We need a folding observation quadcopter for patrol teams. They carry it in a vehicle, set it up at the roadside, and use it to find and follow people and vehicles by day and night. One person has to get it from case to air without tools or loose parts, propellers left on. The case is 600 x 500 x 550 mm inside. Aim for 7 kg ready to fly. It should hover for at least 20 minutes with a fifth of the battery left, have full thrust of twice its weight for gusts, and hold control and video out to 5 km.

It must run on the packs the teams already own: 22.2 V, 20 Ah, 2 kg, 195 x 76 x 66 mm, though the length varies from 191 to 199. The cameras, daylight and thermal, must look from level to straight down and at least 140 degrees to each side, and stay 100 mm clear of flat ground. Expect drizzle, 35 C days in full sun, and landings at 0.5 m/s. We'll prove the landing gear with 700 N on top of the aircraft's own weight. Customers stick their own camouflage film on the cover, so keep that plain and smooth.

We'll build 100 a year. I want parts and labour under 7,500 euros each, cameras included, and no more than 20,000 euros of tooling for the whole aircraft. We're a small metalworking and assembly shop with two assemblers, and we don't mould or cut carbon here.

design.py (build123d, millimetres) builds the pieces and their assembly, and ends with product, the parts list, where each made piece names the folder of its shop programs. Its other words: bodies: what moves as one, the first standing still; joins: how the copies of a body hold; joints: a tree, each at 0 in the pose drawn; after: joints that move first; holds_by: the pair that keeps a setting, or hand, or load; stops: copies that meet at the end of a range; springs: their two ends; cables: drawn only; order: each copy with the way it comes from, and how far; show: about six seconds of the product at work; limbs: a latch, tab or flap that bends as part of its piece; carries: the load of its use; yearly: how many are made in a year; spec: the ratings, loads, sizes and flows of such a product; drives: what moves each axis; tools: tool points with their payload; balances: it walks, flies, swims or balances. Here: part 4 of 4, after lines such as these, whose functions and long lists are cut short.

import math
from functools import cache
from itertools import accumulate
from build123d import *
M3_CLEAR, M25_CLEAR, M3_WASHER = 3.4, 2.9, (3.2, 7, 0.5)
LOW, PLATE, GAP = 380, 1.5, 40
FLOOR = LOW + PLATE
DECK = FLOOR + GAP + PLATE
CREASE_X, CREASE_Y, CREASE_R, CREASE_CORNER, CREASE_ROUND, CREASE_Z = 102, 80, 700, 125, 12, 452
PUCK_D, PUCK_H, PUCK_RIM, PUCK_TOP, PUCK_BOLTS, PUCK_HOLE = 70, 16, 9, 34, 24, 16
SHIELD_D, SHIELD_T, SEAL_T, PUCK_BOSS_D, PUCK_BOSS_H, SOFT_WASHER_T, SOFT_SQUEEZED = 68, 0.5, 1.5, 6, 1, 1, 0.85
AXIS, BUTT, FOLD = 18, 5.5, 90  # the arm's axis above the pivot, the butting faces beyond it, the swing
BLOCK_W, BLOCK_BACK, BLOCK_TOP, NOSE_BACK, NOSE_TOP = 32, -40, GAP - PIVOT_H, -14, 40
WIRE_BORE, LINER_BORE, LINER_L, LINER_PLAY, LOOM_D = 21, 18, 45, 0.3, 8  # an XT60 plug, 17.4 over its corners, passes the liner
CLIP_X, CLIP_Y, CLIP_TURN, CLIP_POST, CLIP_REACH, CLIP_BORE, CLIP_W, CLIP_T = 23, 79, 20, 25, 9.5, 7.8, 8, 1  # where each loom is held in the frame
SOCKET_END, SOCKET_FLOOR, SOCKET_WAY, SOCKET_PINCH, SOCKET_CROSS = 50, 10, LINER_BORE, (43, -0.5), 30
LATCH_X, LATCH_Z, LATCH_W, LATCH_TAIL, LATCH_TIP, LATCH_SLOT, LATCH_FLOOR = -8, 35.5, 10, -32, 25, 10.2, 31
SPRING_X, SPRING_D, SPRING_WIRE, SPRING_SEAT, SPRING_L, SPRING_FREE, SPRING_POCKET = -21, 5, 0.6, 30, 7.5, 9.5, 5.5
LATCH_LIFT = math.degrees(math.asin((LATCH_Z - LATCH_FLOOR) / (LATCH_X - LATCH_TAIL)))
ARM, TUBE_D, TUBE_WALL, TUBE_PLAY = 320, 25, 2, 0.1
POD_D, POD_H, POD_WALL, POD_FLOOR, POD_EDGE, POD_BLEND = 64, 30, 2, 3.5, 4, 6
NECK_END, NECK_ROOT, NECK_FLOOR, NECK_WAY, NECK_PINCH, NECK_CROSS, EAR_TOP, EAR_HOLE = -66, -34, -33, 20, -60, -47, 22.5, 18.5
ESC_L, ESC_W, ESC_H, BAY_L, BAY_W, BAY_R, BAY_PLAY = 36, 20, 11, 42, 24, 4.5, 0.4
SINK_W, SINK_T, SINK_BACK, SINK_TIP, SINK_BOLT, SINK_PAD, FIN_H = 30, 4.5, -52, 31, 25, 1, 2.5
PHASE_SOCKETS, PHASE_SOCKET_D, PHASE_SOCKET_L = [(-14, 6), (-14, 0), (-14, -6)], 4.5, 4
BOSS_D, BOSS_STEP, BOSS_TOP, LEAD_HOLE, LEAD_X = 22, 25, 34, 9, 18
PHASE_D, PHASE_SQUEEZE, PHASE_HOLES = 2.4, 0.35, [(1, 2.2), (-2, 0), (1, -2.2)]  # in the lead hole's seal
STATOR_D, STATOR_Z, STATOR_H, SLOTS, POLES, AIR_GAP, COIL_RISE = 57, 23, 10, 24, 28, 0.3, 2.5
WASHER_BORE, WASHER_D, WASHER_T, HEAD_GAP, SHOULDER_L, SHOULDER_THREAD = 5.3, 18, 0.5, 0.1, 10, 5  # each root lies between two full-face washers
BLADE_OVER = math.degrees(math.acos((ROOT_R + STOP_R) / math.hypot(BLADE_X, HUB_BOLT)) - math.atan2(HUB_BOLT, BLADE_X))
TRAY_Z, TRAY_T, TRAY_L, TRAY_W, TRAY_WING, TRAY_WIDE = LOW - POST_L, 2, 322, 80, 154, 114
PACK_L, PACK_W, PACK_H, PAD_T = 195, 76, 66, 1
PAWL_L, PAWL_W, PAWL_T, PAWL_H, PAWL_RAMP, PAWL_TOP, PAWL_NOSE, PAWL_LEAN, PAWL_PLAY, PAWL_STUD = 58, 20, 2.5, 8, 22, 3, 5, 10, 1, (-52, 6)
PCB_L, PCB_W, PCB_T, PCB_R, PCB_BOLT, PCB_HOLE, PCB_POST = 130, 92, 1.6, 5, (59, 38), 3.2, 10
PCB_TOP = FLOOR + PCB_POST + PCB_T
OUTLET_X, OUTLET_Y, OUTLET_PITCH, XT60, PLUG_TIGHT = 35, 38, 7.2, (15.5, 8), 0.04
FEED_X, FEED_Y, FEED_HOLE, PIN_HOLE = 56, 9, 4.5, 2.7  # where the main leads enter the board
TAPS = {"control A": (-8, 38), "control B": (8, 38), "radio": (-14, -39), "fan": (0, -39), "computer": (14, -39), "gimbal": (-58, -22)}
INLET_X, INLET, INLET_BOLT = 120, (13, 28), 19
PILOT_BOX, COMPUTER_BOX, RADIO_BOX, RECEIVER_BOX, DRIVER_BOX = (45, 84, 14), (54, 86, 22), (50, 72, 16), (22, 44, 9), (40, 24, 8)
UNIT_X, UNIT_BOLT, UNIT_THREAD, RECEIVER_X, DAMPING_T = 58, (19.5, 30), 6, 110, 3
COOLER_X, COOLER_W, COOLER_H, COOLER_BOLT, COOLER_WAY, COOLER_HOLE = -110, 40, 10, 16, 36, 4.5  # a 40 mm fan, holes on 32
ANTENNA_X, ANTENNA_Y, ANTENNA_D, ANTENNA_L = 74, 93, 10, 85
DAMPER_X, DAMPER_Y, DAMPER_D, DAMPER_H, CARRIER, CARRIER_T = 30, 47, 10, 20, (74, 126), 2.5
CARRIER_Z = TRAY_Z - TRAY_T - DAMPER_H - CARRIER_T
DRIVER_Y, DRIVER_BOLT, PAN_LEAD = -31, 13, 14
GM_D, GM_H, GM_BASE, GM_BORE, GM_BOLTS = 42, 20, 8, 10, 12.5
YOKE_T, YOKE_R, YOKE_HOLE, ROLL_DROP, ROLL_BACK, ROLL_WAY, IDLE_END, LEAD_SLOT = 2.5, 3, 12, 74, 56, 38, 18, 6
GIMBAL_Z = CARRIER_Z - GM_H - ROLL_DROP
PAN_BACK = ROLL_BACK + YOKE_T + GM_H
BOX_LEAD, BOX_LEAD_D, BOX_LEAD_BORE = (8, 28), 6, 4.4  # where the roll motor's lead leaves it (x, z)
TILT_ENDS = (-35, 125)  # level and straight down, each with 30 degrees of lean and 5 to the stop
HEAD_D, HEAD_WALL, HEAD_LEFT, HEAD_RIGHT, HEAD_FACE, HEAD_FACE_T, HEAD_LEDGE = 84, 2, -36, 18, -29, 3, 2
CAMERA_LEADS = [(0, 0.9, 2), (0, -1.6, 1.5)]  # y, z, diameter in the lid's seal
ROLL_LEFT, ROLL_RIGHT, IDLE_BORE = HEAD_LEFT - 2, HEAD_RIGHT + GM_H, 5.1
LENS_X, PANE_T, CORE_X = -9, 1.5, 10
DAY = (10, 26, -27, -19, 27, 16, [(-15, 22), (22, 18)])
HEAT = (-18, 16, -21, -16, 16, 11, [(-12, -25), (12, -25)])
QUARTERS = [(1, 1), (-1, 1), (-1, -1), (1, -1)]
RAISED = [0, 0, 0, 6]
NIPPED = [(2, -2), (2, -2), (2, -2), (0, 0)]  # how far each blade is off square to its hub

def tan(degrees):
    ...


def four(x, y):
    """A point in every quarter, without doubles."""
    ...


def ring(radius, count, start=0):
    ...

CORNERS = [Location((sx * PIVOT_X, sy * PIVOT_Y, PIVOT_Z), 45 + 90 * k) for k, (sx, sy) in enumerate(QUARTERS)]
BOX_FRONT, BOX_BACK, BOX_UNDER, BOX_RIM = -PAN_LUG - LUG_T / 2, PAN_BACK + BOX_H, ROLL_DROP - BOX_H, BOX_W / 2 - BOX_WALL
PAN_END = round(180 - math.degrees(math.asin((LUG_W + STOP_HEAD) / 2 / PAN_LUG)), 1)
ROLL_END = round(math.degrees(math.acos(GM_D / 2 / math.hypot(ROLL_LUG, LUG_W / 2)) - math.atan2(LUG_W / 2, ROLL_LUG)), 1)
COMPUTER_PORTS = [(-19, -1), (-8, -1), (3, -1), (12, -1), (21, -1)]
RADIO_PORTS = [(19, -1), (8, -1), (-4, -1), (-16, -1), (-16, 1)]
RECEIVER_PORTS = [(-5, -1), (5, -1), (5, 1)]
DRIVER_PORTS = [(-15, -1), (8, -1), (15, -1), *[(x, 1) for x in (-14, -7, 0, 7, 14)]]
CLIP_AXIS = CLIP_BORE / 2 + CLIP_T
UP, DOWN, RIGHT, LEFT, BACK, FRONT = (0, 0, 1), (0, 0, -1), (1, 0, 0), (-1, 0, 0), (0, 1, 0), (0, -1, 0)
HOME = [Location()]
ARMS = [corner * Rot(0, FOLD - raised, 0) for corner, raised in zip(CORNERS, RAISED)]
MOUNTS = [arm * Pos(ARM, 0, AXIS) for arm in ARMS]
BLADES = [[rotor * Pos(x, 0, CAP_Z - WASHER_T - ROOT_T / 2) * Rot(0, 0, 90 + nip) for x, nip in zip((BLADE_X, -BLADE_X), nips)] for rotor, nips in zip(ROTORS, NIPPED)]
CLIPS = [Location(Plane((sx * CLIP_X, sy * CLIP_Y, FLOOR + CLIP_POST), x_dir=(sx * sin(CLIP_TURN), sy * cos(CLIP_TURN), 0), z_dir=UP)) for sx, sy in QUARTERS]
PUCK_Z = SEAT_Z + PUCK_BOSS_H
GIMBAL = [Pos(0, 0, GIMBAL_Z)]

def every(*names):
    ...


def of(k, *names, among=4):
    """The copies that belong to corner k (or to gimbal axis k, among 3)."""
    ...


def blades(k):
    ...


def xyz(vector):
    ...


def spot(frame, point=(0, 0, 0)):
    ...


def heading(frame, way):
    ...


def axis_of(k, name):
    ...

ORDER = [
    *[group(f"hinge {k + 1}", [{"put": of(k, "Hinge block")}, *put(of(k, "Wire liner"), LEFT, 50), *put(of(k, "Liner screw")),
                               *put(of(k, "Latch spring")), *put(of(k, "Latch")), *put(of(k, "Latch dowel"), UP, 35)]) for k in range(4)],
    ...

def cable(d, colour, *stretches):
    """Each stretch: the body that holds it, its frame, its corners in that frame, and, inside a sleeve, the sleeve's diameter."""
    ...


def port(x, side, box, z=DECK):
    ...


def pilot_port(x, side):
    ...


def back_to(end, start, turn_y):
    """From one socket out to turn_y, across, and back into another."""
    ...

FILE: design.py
def arm_cables(k):
    sx, sy = QUARTERS[k]
    arm, corner, frame, result = f"arm {k + 1}", CORNERS[k], HOME[0], []
    plug_z, bay, dip, free, hand = PCB_TOP + XT60[1] / 2, ARM - ESC_L / 2, 5.6, 9, sx * sy

    def by_clip(outward, aside, up):
        return spot(CLIPS[k], (CLIP_REACH + aside, -hand * outward, CLIP_AXIS + up))

    def in_sleeve(aside, up):
        return "frame", frame, [by_clip(-6, aside, up), by_clip(24, aside, up), *[spot(corner, (x, hand * aside, AXIS + up)) for x in (BLOCK_BACK - 12, -free)]], LOOM_D

    def down_arm(y, z, *last):
        return arm, ARMS[k], [(free, y, z), (SOCKET_FLOOR + 8, y, z), (SOCKET_CROSS - 2, y, z - dip), *last]

    # Two 14 AWG leads from the plug, back and up to the clip, over the fold, and under both cross sleeves.
    # Their plug passes liner and tube, so that an arm is changed without soldering
    for side, colour in ((1, "red"), (-1, "black")):
        x, aside = sx * OUTLET_X - sy * side * OUTLET_PITCH / 2, -1.75 * side * hand
        top = by_clip(-19, aside, 0)
        turn_y = top[1] - sy * (abs(x) - abs(top[0])) * tan(CLIP_TURN)
        tail = [(x, sy * (OUTLET_Y + 24), plug_z), (x, sy * (OUTLET_Y + 27), plug_z), (x, turn_y, FLOOR + 9), (*top[:2], FLOOR + 4.5), top, by_clip(-7, aside, 0)]
        result.append(cable(3.5, colour, ("frame", frame, tail), in_sleeve(aside, 0), down_arm(hand * aside, AXIS, (bay, hand * aside, AXIS - dip))))
    # The throttle pair, from the flight controller
    end, up = pilot_port(16 * sx, sy), 2.4
    tail = [end, (end[0], sy * 58, end[2]), (sx * 12, sy * 74, end[2]), by_clip(-16, 0, up + 1), by_clip(-7, 0, up)]
    result.append(cable(2, "white", ("frame", frame, tail), in_sleeve(0, up), down_arm(0, AXIS + up, (ARM + NECK_CROSS + 7, 0, AXIS + up - dip), (bay - 6, 6, AXIS - dip), (bay, 6, AXIS - dip))))
    # A braided sleeve covers the three from clip to grommet; raising the arm pushes 25 mm of it back, into a bow along the liner's tail
    result.append(cable(LOOM_D, "black", in_sleeve(0, 0), (arm, ARMS[k], [(free, 0, AXIS), (SOCKET_FLOOR + 8, 0, AXIS)])))
    # Three phases, long enough to be plugged in with the controller outside its window
    for (x, y), (across, aside), bow in zip(PHASE_SOCKETS, PHASE_HOLES, (21, 9, -21)):
        floor, top = SINK_PAD + ESC_H - PHASE_SOCKET_L - POD_H / 2, (LEAD_X + across, aside)
        result.append(cable(PHASE_D, "black", (arm, MOUNTS[k], [(x, y, floor), (x, y, 5), (1, bow, 5), (*top, 5), (*top, STATOR_Z - COIL_RISE)])))
    return result


def frame_cable(d, colour, corners):
    return cable(d, colour, ("frame", HOME[0], corners))


def from_board(tap, *corners):
    x, y = TAPS[tap]
    return [(x, y, PCB_TOP), (x, y, FLOOR + 29), *corners]


def body_cables():
    mid, plug_end, lead_z, sag = FLOOR + 29, FLOOR - 30, TRAY_Z + 56, TRAY_Z + 11
    computer = [port(UNIT_X + x, side, COMPUTER_BOX) for x, side in COMPUTER_PORTS]
    radio = [port(x - UNIT_X, side, RADIO_BOX) for x, side in RADIO_PORTS]
    receiver = [port(RECEIVER_X + x, side, RECEIVER_BOX) for x, side in RECEIVER_PORTS]
    result = []
    # The pack's leads hang in a loop, so that the plug can be drawn and the pack does not pull on it
    for y, colour in ((FEED_Y, "red"), (-FEED_Y, "black")):
        exit_y, loop_x = math.copysign(PACK_W / 2 - 4.5, -y), INLET_X + 2 + math.copysign(4, y)
        result += [frame_cable(6, colour, [(PACK_L / 2, exit_y, lead_z), (loop_x, exit_y, lead_z), (loop_x, exit_y, sag), (loop_x - 2, y * 0.8, sag), (loop_x - 2, y * 0.8, plug_end)]),
                   frame_cable(6, colour, [(INLET_X, y * 0.7, FLOOR + 11), (INLET_X, y * 0.7, FLOOR + 33), (FEED_X, y, FLOOR + 33), (FEED_X, y, PCB_TOP)])]
    # All leads pass the upper plate in the middle of its openings, between the looms' clips
    for tap in ("control A", "control B"):
        end = pilot_port(TAPS[tap][0], 1)
        result.append(frame_cable(2.5, "red", from_board(tap, (end[0], 64, mid), (end[0], 64, end[2]), end)))
    for tap, end in (("computer", computer[2]), ("radio", radio[2])):
        x, over = math.copysign(9, end[0]), DECK + 15
        result.append(frame_cable(2.5, "red", from_board(tap, (x, -62, mid), (x, -62, over), (end[0], -62, over), (end[0], end[1] - 5, end[2]), end)))
    result += [frame_cable(2, "grey", back_to(computer[0], pilot_port(8, -1), -57)), frame_cable(2, "grey", back_to(radio[0], pilot_port(-8, -1), -57)),
               frame_cable(3, "grey", back_to(receiver[0], pilot_port(0, -1), -90)), frame_cable(2.5, "blue", back_to(radio[1], computer[1], -66))]
    end = pilot_port(0, 1)
    # The puck's lead has a service loop: the canopy can be lifted 200 mm before it is unplugged
    loop_z = CREASE_Z + 1
    result.append(frame_cable(2.5, "black", [(0, 0, PUCK_Z), (0, 0, loop_z), (-20, -36, loop_z), (-72, -30, loop_z), (-72, 30, loop_z), (-40, 62, loop_z), (0, 62, loop_z), (0, 62, end[2]), end]))
    fan_x, fan_z = COOLER_X + 10, DECK + COOLER_H / 2
    result.append(frame_cable(1.5, "red", [(*TAPS["fan"], PCB_TOP), (*TAPS["fan"], mid), (-4, -66, mid), (-4, -66, fan_z - 2), (fan_x, -66, fan_z - 2), (fan_x, -44, fan_z), (fan_x, -COOLER_W / 2, fan_z)]))
    for (x, y), end in zip(four(ANTENNA_X, ANTENNA_Y), (receiver[2], radio[4], radio[3], receiver[1])):
        side = math.copysign(1, y)
        result.append(frame_cable(1.8, "black", [(x, y, LOW + 8), (x, y, end[2]), (end[0], side * 58, end[2]), end]))
    return result


def gimbal_cables():
    """Motor and camera leads, through the hollow shafts and the pan yoke's arm."""
    frame, gimbal, deck = HOME[0], GIMBAL[0], CARRIER_Z + CARRIER_T
    power, control, video, *rear = [(x, DRIVER_Y + y, z) for place in DRIVER_PORTS for x, y, z in [port(*place, DRIVER_BOX, deck)]]
    z, under, outside, inside = power[2], BOX_UNDER + 4.5, BOX_BACK - 4.5, ROLL_BACK - 8
    computer = [port(UNIT_X + x, side, COMPUTER_BOX) for x, side in COMPUTER_PORTS]

    def down_pan(socket, x):
        return "frame", frame, [socket, (socket[0], socket[1] + 3, z), (x, -6, z + 5), (x, 0, z + 5), (x, 0, CARRIER_Z - 4)]

    def along_pan_yoke(x, *onward):
        return "pan yoke", gimbal, [(x, 0, ROLL_DROP + 2), (x, 0, under), (x, outside - 9, under), (x, outside, under - 9), *onward]

    def round_to_roll(x):
        return along_pan_yoke(x, (x, outside, 0), (x, PAN_BACK - 4, 0))

    def round_to_tilt(x, h):
        out = ROLL_RIGHT + YOKE_T + 8
        return "roll yoke", gimbal, [(x, ROLL_BACK + 2, 0), (x, inside, 0), (20, inside, h), (28, ROLL_WAY, h), (out, ROLL_WAY, h), (out, 0, h), (ROLL_RIGHT - 4, 0, h)]

    (lead_x, lead_z), (day, heat) = BOX_LEAD, [h for _, h, _ in CAMERA_LEADS]
    return [
        frame_cable(2.5, "red", [(*TAPS["gimbal"], PCB_TOP), (*TAPS["gimbal"], FLOOR + 33), (-6, -78, FLOOR + 33), (-6, -78, z), (power[0], -62, z), power]),
        *[frame_cable(2, colour, [start, (start[0], y, start[2]), (x, y, start[2]), (x, y, LOW - 20), (end[0], y - 8, z + 20), (end[0], y - 8, z), end])
          for colour, start, x, y, end in (("grey", computer[3], 4, -69, control), ("blue", computer[4], 8, -72, video))],
        frame_cable(2, "black", [rear[4], (PAN_LEAD, 0, z), (PAN_LEAD, 0, CARRIER_Z)]),
        cable(2, "black", down_pan(rear[3], 3.3),
              along_pan_yoke(3.3, (lead_x, outside, lead_z + 12), (lead_x, outside, lead_z), (lead_x, PAN_BACK - GM_BASE / 2, lead_z), (lead_x, PAN_BACK - GM_BASE / 2, math.sqrt((GM_D / 2) ** 2 - lead_x ** 2)))),
        cable(2, "black", down_pan(rear[2], 1.1), round_to_roll(1.1),
              ("roll yoke", gimbal, [(1.1, ROLL_BACK + 2, 0), (1.1, inside, 0), (16, inside, 4), (ROLL_RIGHT - GM_BASE / 2, inside, 4), (ROLL_RIGHT - GM_BASE / 2, GM_D / 2, 4)])),
        # The day camera's lead (12 V) and the thermal core's (5 V)
        cable(2, "blue", down_pan(rear[1], -1.1), round_to_roll(-1.1), round_to_tilt(-1.1, day), ("camera", gimbal, [(HEAD_RIGHT + 2, 0, day), (CORE_X, 0, day)])),
        cable(1.5, "blue", down_pan(rear[0], -3.2), round_to_roll(-3.2), round_to_tilt(-3.2, heat),
              ("camera", gimbal, [(HEAD_RIGHT + 3, 0, heat), (CORE_X + 2.5, 0, heat), (CORE_X, 0, HEAT[0] + HEAT[5] - 2)])),
    ]


def made(folder, material, finish, **more):
    return {"folder": folder, "material": material, "finish": finish, **more}


def bought(name, finish, material, grams, **more):
    return {"bought": name, "finish": finish, "material": material, "grams": grams, **more}


def tapped(d, points, way, depth):
    pitch = {2.5: 0.45, 3: 0.5}[d]
    return [{"male": False, "d": d, "pitch": pitch, "from": xyz(p), "to": xyz(Vector(p) + Vector(way) * depth)} for p in points]


def carbon(size, grams):
    return bought(f"roll-wrapped carbon tube {size}, cut to length and drilled", "#2c2c30 plastic", "carbon fibre", grams)


def standard(name, *pieces, finish="stainless steel"):
    return {piece: {"bought": name, "finish": finish} for piece in pieces}


ALLOY, HARD_ALLOY, SHEET_ALLOY, BLACK, CARBON = "aluminium 6061-T6", "aluminium 7075-T6", "aluminium 5052-H32", "#26262b anodised", "#2c2c30 anodised"
ROTOR_MOTOR = "frameless brushless outrunner motor 57 x 10, 24 slots, 28 poles, 280 rpm/V, 22 V 700 W"
GIMBAL_MOTOR = "hollow-shaft brushless gimbal motor 42 x 20 with bearings and magnetic encoder, 12 V 6 W, 0.15 N m"
SHOULDER_SCREW = bought("low-head shoulder screw 5 x 10, M4", "stainless steel", "stainless steel 304", 3,
                        threads=[{"male": True, "d": 4, "pitch": 0.7, "from": [0, 0, -SHOULDER_L], "to": [0, 0, -SHOULDER_L - SHOULDER_THREAD]}])
PUCK = "satellite receiver puck with compass, lamps, safety switch and brass inserts, 5 V 0.5 W"
ARM_FIXED = ("Arm socket", "Bush", "Loom grommet", "Loom tie", "Arm tube", "Socket pinch screw", "Mount pinch screw", "Cross sleeve", "Cross bolt", "Cross nut", "Motor mount", "Heat sink", "Sink screw", "Speed controller",
             "Motor base", "Phase seal", "Motor screw", "Stator", "Bearing outer ring", "Bearing wave washer")
ROTOR_PARTS = ("Bell", "Flux ring", "Magnet ring", "Motor shaft", "Bearing inner ring", "Bearing spacer", "Shaft washer", "Shaft screw", "Propeller hub", "Hub cap", "Hub screw", "Blade screw",
               "Lower blade washer", "Upper blade washer", "Blade wave washer", "Blade shim")
OPEN = [{f"fold {k + 1}": FOLD - RAISED[k]} for k in range(4)]
SPREAD = [{f"blade {k + 1}a": -90 - NIPPED[k][0], f"blade {k + 1}b": 90 - NIPPED[k][1]} for k in range(4)]
PAWL_ROOT, PAWL_SWING = PAWL_STUD[0] + M3_WASHER[1] / 2, 7  # where the battery latch bends, and by how many degrees
THRUST = 44  # newtons from one rotor at full power
LANDING = 700  # newtons on top of the aircraft's weight, in a landing at 0.5 m/s


def for_all(moves):
    return {joint: value for move in moves for joint, value in move.items()}


product = {
    "name": "Folding observation quadcopter",
    "yearly": 100,
    "pieces": {
        "Canopy": made("canopy", "ASA", "#9a8c7e plastic"),
        "Puck seal": made("puck_seal", "foam", "black foam"),
        "Antenna shield": made("antenna_shield", "copper", "copper"),
        "Lower plate": made("lower_plate", HARD_ALLOY, CARBON),
        "Upper plate": made("upper_plate", HARD_ALLOY, CARBON),
        "Spacer": made("spacer", ALLOY, BLACK),
        "End rib": made("end_rib", ALLOY, BLACK),
        "Side rib": made("side_rib", ALLOY, BLACK),
        "Side gasket": made("side_gasket", "foam", "black foam"),
        "End gasket": made("end_gasket", "foam", "black foam"),
        "Hinge block": made("hinge_block", ALLOY, "#55555e anodised"),
        "Arm socket": made("arm_socket", ALLOY, "#55555e anodised"),
        "Hinge pin": made("hinge_pin", "stainless steel 420", "stainless steel"),
        "Bush": made("bush", "phosphor bronze", "bronze"),
        "Wire liner": made("wire_liner", "PA12", "black plastic"),
        "Latch": made("latch", HARD_ALLOY, "#a83a3a anodised"),
        "Latch spring": made("latch_spring", "stainless steel 304", "stainless steel"),
        "Pull tag": made("pull_tag", "fabric", "#d9c6d2 fabric"),
        "Cross sleeve": made("cross_sleeve", "stainless steel 304", "stainless steel"),
        "Motor mount": made("motor_mount", ALLOY, BLACK),
        "Heat sink": made("heat_sink", ALLOY, "aluminium"),
        "Motor base": made("motor_base", ALLOY, "aluminium"),
        "Bell": made("bell", ALLOY, BLACK),
        "Flux ring": made("flux_ring", "mild steel S235", "#18181a paint"),
        "Motor shaft": made("motor_shaft", "stainless steel 420", "stainless steel"),
        "Bearing spacer": made("bearing_spacer", "stainless steel 303", "stainless steel"),
        "Shaft washer": made("shaft_washer", "stainless steel 303", "stainless steel"),
        "Propeller hub": made("propeller_hub", HARD_ALLOY, BLACK),
        "Hub cap": made("hub_cap", HARD_ALLOY, BLACK),
        "Blade CW": made("blade_cw", "PA6-GF30", "#33323a plastic"),
        "Blade CCW": made("blade_ccw", "PA6-GF30", "#33323a plastic"),
        "Root bush": made("root_bush", "brass C360", "brass"),
        "Leg socket": made("leg_socket", ALLOY, BLACK),
        "Leg brace": made("leg_brace", ALLOY, BLACK),
        "Strut collar": made("strut_collar", "PA12", "#303034 plastic"),
        "Tee": made("tee", "PA12", "#303034 plastic"),
        "Tray": made("tray", SHEET_ALLOY, "#4c4a52 anodised"),
        "Tray post": made("tray_post", ALLOY, BLACK),
        "Battery stop": made("battery_stop", "PA12", "black plastic"),
        "Battery buffer": made("battery_buffer", "foam", "black foam"),
        "Battery latch": made("battery_latch", "PA12", "black plastic"),
        "Battery pad": made("battery_pad", "rubber EPDM", "black rubber"),
        "Damping pad": made("damping_pad", "foam", "grey foam"),
        "Power board": made("power_board", "FR4", "green plastic"),
        "Gimbal carrier": made("gimbal_carrier", SHEET_ALLOY, BLACK),
        "Catch post": made("catch_post", ALLOY, BLACK),
        "Pan yoke": made("pan_yoke", ALLOY, BLACK),
        "Yoke cover": made("yoke_cover", SHEET_ALLOY, BLACK),
        "Roll yoke": made("roll_yoke", SHEET_ALLOY, BLACK),
        "Idle bush": made("idle_bush", "acetal (POM)", "white plastic"),
        "Camera shell": made("camera_shell", "PA12", "#c4c7c9 paint"),
        "Camera lid": made("camera_lid", ALLOY, BLACK),
        "Lid gasket": made("lid_gasket", "foam", "black foam"),
        "Arm tube": carbon("25 x 21 with four fifths of its fibres lengthwise (110 GPa)", 62),
        "Upper strut": carbon("18 x 16.2", 15),
        "Lower strut": carbon("16 x 14", 16),
        "Skid": carbon("16 x 14", 23),
        "Stator": bought(ROTOR_MOTOR, "copper", "copper", 125),
        "Magnet ring": bought(ROTOR_MOTOR, "nickel", "steel", 25),
        "Speed controller": bought("brushless speed controller 6S 60 A, potted to IP67, with sealed bullet sockets", "#1f3f8f plastic", "FR4", 22),
        "Battery": bought("lithium battery pack 6S 22.2 V 20 Ah 10C with 150 A fuse, protection and thermistor", "#23407f plastic", "PVC", 2000),
        "Battery strap": bought("hook-and-loop battery strap 20 x 400", "black fabric", "fabric", 8),
        "Power inlet": bought("keyed anti-spark panel socket 150 A, with brass inserts", "yellow plastic", "PA6", 16, threads=tapped(3, [(x, y, 0) for x, y in four(0, INLET_BOLT)], UP, 5)),
        "Battery plug": bought("keyed anti-spark plug 150 A", "yellow plastic", "PA6", 18),
        "Power outlet": bought("XT60PW-F board socket 60 A", "yellow plastic", "PA6", 4),
        "Arm plug": bought("XT60-M plug 60 A", "yellow plastic", "PA6", 4),
        "Board post": bought("brass standoff M3 x 10, tapped through", "brass", "brass", 1.7, threads=tapped(3, [(0, 0, 0)], UP, PCB_POST)),
        "Clip post": bought("aluminium standoff M3 x 25, tapped through", "aluminium", ALLOY, 1.3, threads=tapped(3, [(0, 0, 0)], UP, CLIP_POST)),
        "Loom clip": bought("nylon P-clip for an 8 mm cable", "black plastic", "PA6", 0.5),
        "Loom tie": bought("nylon cable tie 2.5 x 100, trimmed", "black plastic", "PA6", 0.1),
        "Flight controller": bought("flight controller with gyroscopes, accelerometers and barometer, 5 V 2.5 W", "#d8661c plastic", "ABS", 45),
        "Computer": bought("onboard detection computer in a finned case with its own blower, 12 V 15 W", "dark grey paint", ALLOY, 140, threads=tapped(3, [(x, y, 0) for x, y in four(*UNIT_BOLT)], UP, UNIT_THREAD)),
        "Radio": bought("data and video radio 2.4 GHz, 5 km, in a finned case, 12 V 8 W", "aluminium", ALLOY, 75, threads=tapped(3, [(x, y, 0) for x, y in four(*UNIT_BOLT)], UP, UNIT_THREAD)),
        "Receiver": bought("remote control receiver 868 MHz, 5 V 0.5 W", "black plastic", "ABS", 12),
        "Cooling fan": bought("fan 40 x 40 x 10, 12 V 1 W, 3 l/s, IP55", "black plastic", "PBT-GF30", 15),
        "Antenna": bought("stick antenna with M6 bulkhead stud", "black plastic", "ABS", 9, threads=[{"male": True, "d": 6, "pitch": 1, "from": [0, 0, 0], "to": [0, 0, 8]}]),
        "Satellite puck": bought(PUCK, "#2e2c36 plastic", "ABS", 48, threads=tapped(3, [(x, y, -PUCK_BOSS_H) for x, y in ring(PUCK_BOLTS, 3)], UP, 6 + PUCK_BOSS_H)),
        "Puck lamp": bought(PUCK, "white plastic", "PC", 0.1),
        "Canopy washer": bought("EPDM sealing washer 3 x 7 x 1", "black rubber", "rubber EPDM", 0.05),
        "Grommet": bought("slit rubber grommet for a 12 mm hole", "black rubber", "rubber", 0.2),
        "Lead grommet": bought("rubber grommet for a 6 mm hole", "black rubber", "rubber", 0.1),
        "Coax grommet": bought("rubber grommet for a 6 mm hole in 1.5 mm sheet", "black rubber", "rubber", 0.1),
        "Loom grommet": bought("slit EPDM strain-relief grommet for an 18 mm hole in a 2.5 mm wall, bore 7.2", "black rubber", "rubber EPDM", 1.6),
        "Camera seal": bought("slit silicone two-wire seal for an 8 mm hole", "black rubber", "silicone", 0.2),
        "Breather": bought("self-adhesive ePTFE membrane vent 10 x 0.3 on a PET ring, IP67", "white plastic", "PET", 0.02),
        "Catch buffer": bought("silicone top-hat bush 6 x 8 x 14, flange 21 x 3, 40 Shore A", "black rubber", "silicone", 1.5),
        "Phase seal": bought("silicone three-wire seal for a 9 mm hole", "black rubber", "silicone", 0.2),
        "Skid plug": bought("ribbed rubber tube plug 16 x 14", "black rubber", "rubber", 1.5),
        # Four of 2 N/mm under 0.73 kg: 17 Hz, a third of the rotors' speed in hover
        "Damper": bought("silicone gel vibration mount 10 x 20, 2 N/mm, M3 female both ends", "black rubber", "silicone", 3.5, threads=tapped(3, [(0, 0, 0)], UP, 5) + tapped(3, [(0, 0, DAMPER_H)], DOWN, 5)),
        "Gimbal driver": bought("three-axis gimbal controller, 18 to 26 V in, 3 x 1.5 A, with switched 12 V and 5 V camera outputs and video pass-through", "black plastic", "ABS", 16,
                                threads=tapped(3, [(x, y, 0) for x, y in four(DRIVER_BOLT, 0)], UP, UNIT_THREAD)),
        "Gimbal stator": bought(GIMBAL_MOTOR, BLACK, ALLOY, 45, threads=tapped(2.5, [(x, y, 0) for x, y in ring(GM_BOLTS, 4, 45)], UP, 5)),
        "Gimbal rotor": bought(GIMBAL_MOTOR, BLACK, ALLOY, 35, threads=tapped(2.5, [(x, y, GM_H) for x, y in ring(GM_BOLTS, 4, 45)], DOWN, 5)),
        "Day camera": bought("daylight zoom camera block with inertial sensor, 12 V 3 W", "black plastic", ALLOY, 110, threads=tapped(2.5, [(CORE_X, y, z) for y, z in DAY[6]], LEFT, 5)),
        "Thermal camera": bought("thermal camera core 640 x 512, 5 V 1 W", "dark grey paint", ALLOY, 45, threads=tapped(2.5, [(CORE_X, y, z) for y, z in HEAT[6]], LEFT, 5)),
        "Day window": bought("optical glass window 26 x 1.5", "clear", "glass", 2),
        "Thermal window": bought("germanium window 16 x 1.5", "#3b3550 plastic", "glass", 1.6),
        "Latch dowel": bought("hardened dowel pin ISO 8734, 3 m6 x 30", "stainless steel", "stainless steel 420", 1.7),
        **dict.fromkeys(("Collar pin", "Tee pin", "Skid pin"), bought("slotted spring pin ISO 8752, 3 x 20", "stainless steel", "stainless steel 304", 0.7)),
        "Hinge spring washer": bought("conical spring washer DIN 6796, 4.3 x 9 x 1", "blackened steel", "spring steel", 0.4),
        "Bearing wave washer": bought("bearing preload wave washer 12 x 14.6, 1.3 free, 10 N at 0.7", "blackened steel", "spring steel", 0.1),
        # Every screw that goes into metal without a lock nut is set with medium thread locker, but for the battery stop's thumb screws
        "Blade screw": SHOULDER_SCREW,
        "Pivot screw": SHOULDER_SCREW,
        "Stop screw": bought("knurled thumb screw M3 x 8 with nylon patch, head 12 x 7.5", "stainless steel", "stainless steel 304", 3.8,
                             threads=[{"male": True, "d": 3, "pitch": 0.5, "from": [0, 0, 0], "to": [0, 0, -8]}]),
        **standard("ISO7380 M3x8", "Lower spacer screw", "Upper spacer screw", "Lower block screw", "Upper block screw", "Brace screw", "Upper post screw", "Lower post screw", "Canopy screw", "Puck screw",
                   "Catch screw", "Lower rib screw", "Upper rib screw", "Upper clip screw"),
        **standard("ISO7380 M3x10", "Leg screw"),
        **standard("ISO7380 M3x12", "Stay screw"),
        **standard("ISO7380 M3x30", "Leg bolt"),
        **standard("ISO7380 M3x6", "Sink screw", "Inlet screw", "Lower board screw", "Upper board screw", "Unit screw", "Upper damper screw", "Lower damper screw", "Driver screw",
                   "Lower clip screw"),
        **standard("ISO7380 M2.5x5", "Tag screw"),
        **standard("ISO7380 M2.5x6", "Gimbal stator screw", "Gimbal rotor screw", "Cover screw"),
        **standard("ISO7380 M2.5x12", "Camera screw"),
        **standard("ISO4762 M3x8", "Shaft screw", "Pan stop screw"),
        **standard("ISO4762 M3x16", "Socket pinch screw", "Mount pinch screw", "Leg pinch screw"),
        **standard("ISO4762 M3x20", "Hub screw"),
        **standard("ISO4762 M3x30", "Motor screw"),
        **standard("ISO4762 M3x35", "Cross bolt"),
        **standard("ISO10511 M3", "Cross nut", "Leg nut", "Pan stop nut", "Pawl nut"),
        **standard("ISO7089 M3", "Stop washer", "Pawl washer"),
        **standard("STUD M3x10", "Pawl stud"),
        **standard("ISO10511 M4", "Hinge nut"),
        **standard("ISO4035 M6", "Antenna nut", finish="brass"),
        **dict.fromkeys(("Lower blade washer", "Upper blade washer"), bought("glass-filled PTFE thrust washer 5.3 x 18 x 0.5", "white plastic", "PTFE", 0.25)),
        "Blade wave washer": bought("crest-to-crest wave spring washer 11 x 15, 5.2 free, 50 N at 3.4", "stainless steel", "stainless spring steel 301", 0.6),
        "Blade shim": bought("stainless shim washer 5.3 x 18 x 0.5", "stainless steel", "stainless steel 304", 0.9),
        **standard("ISO4026 M3x5", "Liner screw"),
        **standard("BEARING 696", "Bearing outer ring", "Bearing inner ring"),
        **standard("TAPPING 4.2x9.5", "Fan screw"),
        **standard("TAPPING 2.2x9.5", "Lid screw"),
        **standard("INSERT M3x5", "Stop insert", finish="brass"),
        **standard("INSERT M4x6", "Pivot insert", finish="brass"),
    },
    "bodies": {
        "frame": ["Lower plate-1"],
        **{f"latch {k + 1}": of(k, "Latch") + every("Pull tag", "Tag screw") * (k == 3) for k in range(4)},
        **{f"arm {k + 1}": of(k, *ARM_FIXED) for k in range(4)},
        **{f"rotor {k + 1}": of(k, *ROTOR_PARTS) for k in range(4)},
        **{f"blade {k + 1}{side}": [blade, bush] for k in range(4) for side, blade, bush in zip("ab", blades(k), of(k, "Root bush"))},
        "pan yoke": [*every("Pan yoke", "Yoke cover", "Cover screw", "Lead grommet"), "Gimbal rotor-1", "Gimbal stator-2", "Grommet-2", "Grommet-4", *axis_of(0, "Gimbal rotor screw"), *axis_of(1, "Gimbal stator screw")],
        "roll yoke": ["Roll yoke-1", "Gimbal rotor-2", "Gimbal stator-3", "Idle bush-1", "Grommet-3", "Grommet-5", *axis_of(1, "Gimbal rotor screw"), *axis_of(2, "Gimbal stator screw")],
        "camera": ["Gimbal rotor-3", *axis_of(2, "Gimbal rotor screw"),
                   *every("Camera shell", "Camera lid", "Lid gasket", "Camera seal", "Breather", "Lid screw", "Day camera", "Thermal camera", "Camera screw", "Day window", "Thermal window", "Pivot insert", "Pivot screw")],
    },
    "joins": [
        *[[a, of(k, second)[0], how] for k in range(4) for first, second, how in (
            ("Latch dowel", "Hinge block", "press"), ("Bush", "Arm socket", "press"), ("Loom grommet", "Arm socket", "press"), ("Loom tie", "Loom grommet", "tie"),
            ("Arm socket", "Arm tube", "clamp"), ("Motor mount", "Arm tube", "clamp"), ("Speed controller", "Heat sink", "glue"), ("Phase seal", "Motor base", "press"),
            ("Stator", "Motor base", "glue"), ("Magnet ring", "Flux ring", "glue"), ("Flux ring", "Bell", "press"), ("Motor shaft", "Bell", "press"),
            ("Leg socket", "Upper strut", "clamp"), ("Lower strut", "Upper strut", "glue"), ("Strut collar", "Upper strut", "glue"), ("Strut collar", "Lower strut", "glue"),
            ("Collar pin", "Lower strut", "press"), ("Tee", "Lower strut", "glue"), ("Tee pin", "Lower strut", "press")) for a in of(k, first)],
        *[[of(k, "Bearing outer ring")[0], f"Motor base-{k + 1}", "press"] for k in range(4)],
        *[[blade, bush, "overmould"] for k in range(4) for blade, bush in zip(blades(k), of(k, "Root bush"))],
        *[[f"{name}-{k + 1}", f"Skid-{1 + (sx < 0)}", how] for k, (sx, _) in enumerate(QUARTERS) for name, how in (("Tee", "glue"), ("Skid pin", "press"))],
        *[[plug, f"Skid-{n // 2 + 1}", "press"] for n, plug in enumerate(every("Skid plug"))],
        *[[outlet, "Power board-1", "solder"] for outlet in every("Power outlet")],
        *[[pane, "Camera shell-1", "glue"] for pane in every("Day window", "Thermal window", "Breather")],
        *[[grommet, f"{plate}-1", "press"] for grommet, plate in zip(every("Grommet"), ("Gimbal carrier", "Pan yoke", "Roll yoke", "Pan yoke", "Roll yoke"))],
        ["Lead grommet-1", "Pan yoke-1", "press"], ["Idle bush-1", "Roll yoke-1", "press"], ["Camera seal-1", "Camera lid-1", "press"],
        *[[grommet, "Upper plate-1", "press"] for grommet in every("Coax grommet")],
        *[[buffer, post, "press"] for buffer, post in zip(every("Catch buffer"), every("Catch post"))],
        *[[stud, "Tray-1", "press"] for stud in every("Pawl stud")],
        # The knurled inserts are melted in
        ["Pivot insert-1", "Camera shell-1", "press"], *[[insert, "Battery stop-1", "press"] for insert in every("Stop insert")],
        # Stuck on with double-sided tape
        *[[part, "Upper plate-1", "glue"] for part in every("Side gasket", "End gasket", "Damping pad", "Receiver")],
        ["Flight controller-1", "Damping pad-1", "glue"], ["Battery pad-1", "Tray-1", "glue"], ["Battery buffer-1", "Battery stop-1", "glue"],
        # Plugs hold by their sprung contacts and are pulled by hand
        *[[plug, socket, "press"] for plug, socket in zip(every("Arm plug", "Battery plug"), every("Power outlet", "Power inlet"))],
        # The straps close with hook and loop
        *[[strap, held, "tie"] for strap in every("Battery strap") for held in ("Battery-1", "Tray-1")],
    ],
    "joints": [
        *[{"name": f"latch {k + 1}", "type": "hinge", "on": "frame", "moves": f"latch {k + 1}", "at": spot(CORNERS[k], (LATCH_X, 0, LATCH_Z)), "axis": heading(CORNERS[k], FRONT),
           "range": [0, round(LATCH_LIFT, 1)]} for k in range(4)],
        *[{"name": f"fold {k + 1}", "type": "hinge", "on": "frame", "moves": f"arm {k + 1}", "at": spot(CORNERS[k]), "axis": heading(CORNERS[k], FRONT),
           "range": [-RAISED[k], FOLD - RAISED[k]], "after": {f"latch {k + 1}": 10}, "holds_by": [of(k, "Bush")[1], f"Hinge block-{k + 1}"]} for k in range(4)],
        *[{"name": f"rotor {k + 1}", "type": "hinge", "on": f"arm {k + 1}", "moves": f"rotor {k + 1}", "at": spot(MOUNTS[k], (0, 0, STATOR_Z)), "axis": heading(MOUNTS[k], UP),
           "after": {**OPEN[k], **SPREAD[k]}} for k in range(4)],
        *[{"name": f"blade {k + 1}{side}", "type": "hinge", "on": f"rotor {k + 1}", "moves": f"blade {k + 1}{side}", "at": spot(BLADES[k][n]), "axis": heading(MOUNTS[k], UP),
           "range": [round(90 * (2 * n - 1) - NIPPED[k][n] + way * (90 + BLADE_OVER), 1) for way in (-1, 1)], "after": OPEN[k], "holds_by": [of(k, "Upper blade washer")[n], blades(k)[n]]}
          for k in range(4) for n, side in enumerate("ab")],
        # The controller keeps each gimbal axis 5 degrees inside its stops
        {"name": "pan", "type": "hinge", "on": "frame", "moves": "pan yoke", "at": [0, 0, CARRIER_Z - GM_BASE], "axis": UP, "range": [-PAN_END, PAN_END]},
        {"name": "roll", "type": "hinge", "on": "pan yoke", "moves": "roll yoke", "at": [0, PAN_BACK - GM_BASE, GIMBAL_Z], "axis": BACK, "range": [-ROLL_END, ROLL_END]},
        {"name": "tilt", "type": "hinge", "on": "roll yoke", "moves": "camera", "at": [ROLL_RIGHT - GM_BASE, 0, GIMBAL_Z], "axis": RIGHT, "range": list(TILT_ENDS)},
    ],
    "stops": [
        *[{"joint": f"fold {k + 1}", "at": end, "between": of(k, "Arm socket", "Hinge block")} for k in range(4) for end in (-RAISED[k], FOLD - RAISED[k])],
        *[{"joint": f"latch {k + 1}", "at": end, "between": of(k, "Latch", "Hinge block")} for k in range(4) for end in (0, round(LATCH_LIFT, 1))],
        *[{"joint": "pan", "at": end, "between": every("Pan yoke", "Pan stop screw")} for end in (-PAN_END, PAN_END)],
        *[{"joint": "roll", "at": end, "between": every("Roll yoke", "Pan yoke")} for end in (-ROLL_END, ROLL_END)],
        *[{"joint": "tilt", "at": end, "between": every("Camera shell", "Roll yoke")} for end in TILT_ENDS],
    ],
    "limbs": [{"name": "battery latch", "of": "Battery latch-1", "box": [[PAWL_ROOT, -PAWL_W, -PAWL_H], [PAWL_L, PAWL_W, PAWL_L]],
               "at": [PAWL_ROOT - PACK_L / 2, 0, TRAY_Z - TRAY_T - PAWL_T / 2], "axis": BACK, "range": [0, PAWL_SWING]}],
    "springs": [{"copy": f"Latch spring-{k + 1}", "from": ["frame", spot(CORNERS[k], (SPRING_X, 0, SPRING_SEAT))], "to": [f"latch {k + 1}", spot(CORNERS[k], (SPRING_X, 0, SPRING_SEAT + SPRING_L))]}
                for k in range(4)],
    "drives": [
        *[{"joint": f"rotor {k + 1}", "by": of(k, "Stator", "Magnet ring"), "rated": 0.8, "peak": 1.3, "speed": 4500 * 6, "brake": False} for k in range(4)],
        *[{"joint": joint, "by": [f"Gimbal stator-{k + 1}", f"Gimbal rotor-{k + 1}"], "rated": 0.15, "peak": 0.25, "speed": 90, "brake": False} for k, joint in enumerate(("pan", "roll", "tilt"))],
    ],
    "tools": [{"on": "Camera shell-1", "at": [LENS_X, HEAD_FACE, GIMBAL_Z], "payload_kg": 0}],
    "carries": [{"on": ["Lower plate-1"], "newtons": LANDING}],
    "balances": True,

    # Supply
    #   22.2 V, 130 A peak, 40 A in hover: fused six-cell pack, 8 AWG leads, anti-spark plug, power board with shunts for each arm
    #   22.2 V, 4 x 32 A peak: XT60 outlets, 14 AWG pairs through block and tube, 60 A speed controllers, three phases to each stator
    #   5 V, 2 x 3 A: two fused step-down converters, each with its own lead to the flight controller, which feeds the puck and the receiver
    #   12 V, 2 x 3 A: two more, one for the radio alone (0.7 A), one for the computer and the cooling fan (1.4 A)
    #   22.2 V, 3.2 A peak: a 5 A fuse and a 10 A plug for the gimbal's controller, which drives its three motors and their encoders,
    #     and gives 12 V to the day camera and 5 V to the thermal core, each on its own lead
    # Signals
    #   flight controller: a throttle pair to each speed controller; leads to puck, receiver, radio and computer; volts and amperes from the power board
    #   computer: a control lead to the gimbal's controller, which also switches gimbal and cameras off after three minutes with the rotors at rest, a video lead that this passes on to both cameras, a network lead to the radio; two antennas each on radio and receiver
    # Stop: the safety switch on the puck and the transmitter's stop switch end all throttle pulses; pulling the battery plug isolates everything
    "cables": [*[lead for k in range(4) for lead in arm_cables(k)], *body_cables(), *gimbal_cables()],
    "order": ORDER,
    "show": [
        {"move": {f"latch {k + 1}": 10 for k in range(4)}, "seconds": 0.2},
        {"move": for_all(OPEN), "seconds": 1.4},
        {"move": {f"latch {k + 1}": 0 for k in range(4)}, "seconds": 0.2},
        {"move": for_all(SPREAD), "seconds": 0.9},
        {"move": {**{f"rotor {k + 1}": 720 * (-1) ** (k + 1) for k in range(4)}, "pan": 70, "tilt": 45, "roll": 15}, "seconds": 1.6, "steady": True},
        {"move": {**{f"rotor {k + 1}": 1800 * (-1) ** (k + 1) for k in range(4)}, "pan": -90, "tilt": 80, "roll": -15}, "seconds": 2, "steady": True},
    ],
    "spec": {"grams": 7000, "volts": 22.2, "loads": [{"joint": f"fold {k + 1}", "newton_metres": round(THRUST * ARM / 1000, 1)} for k in range(4)]},
}
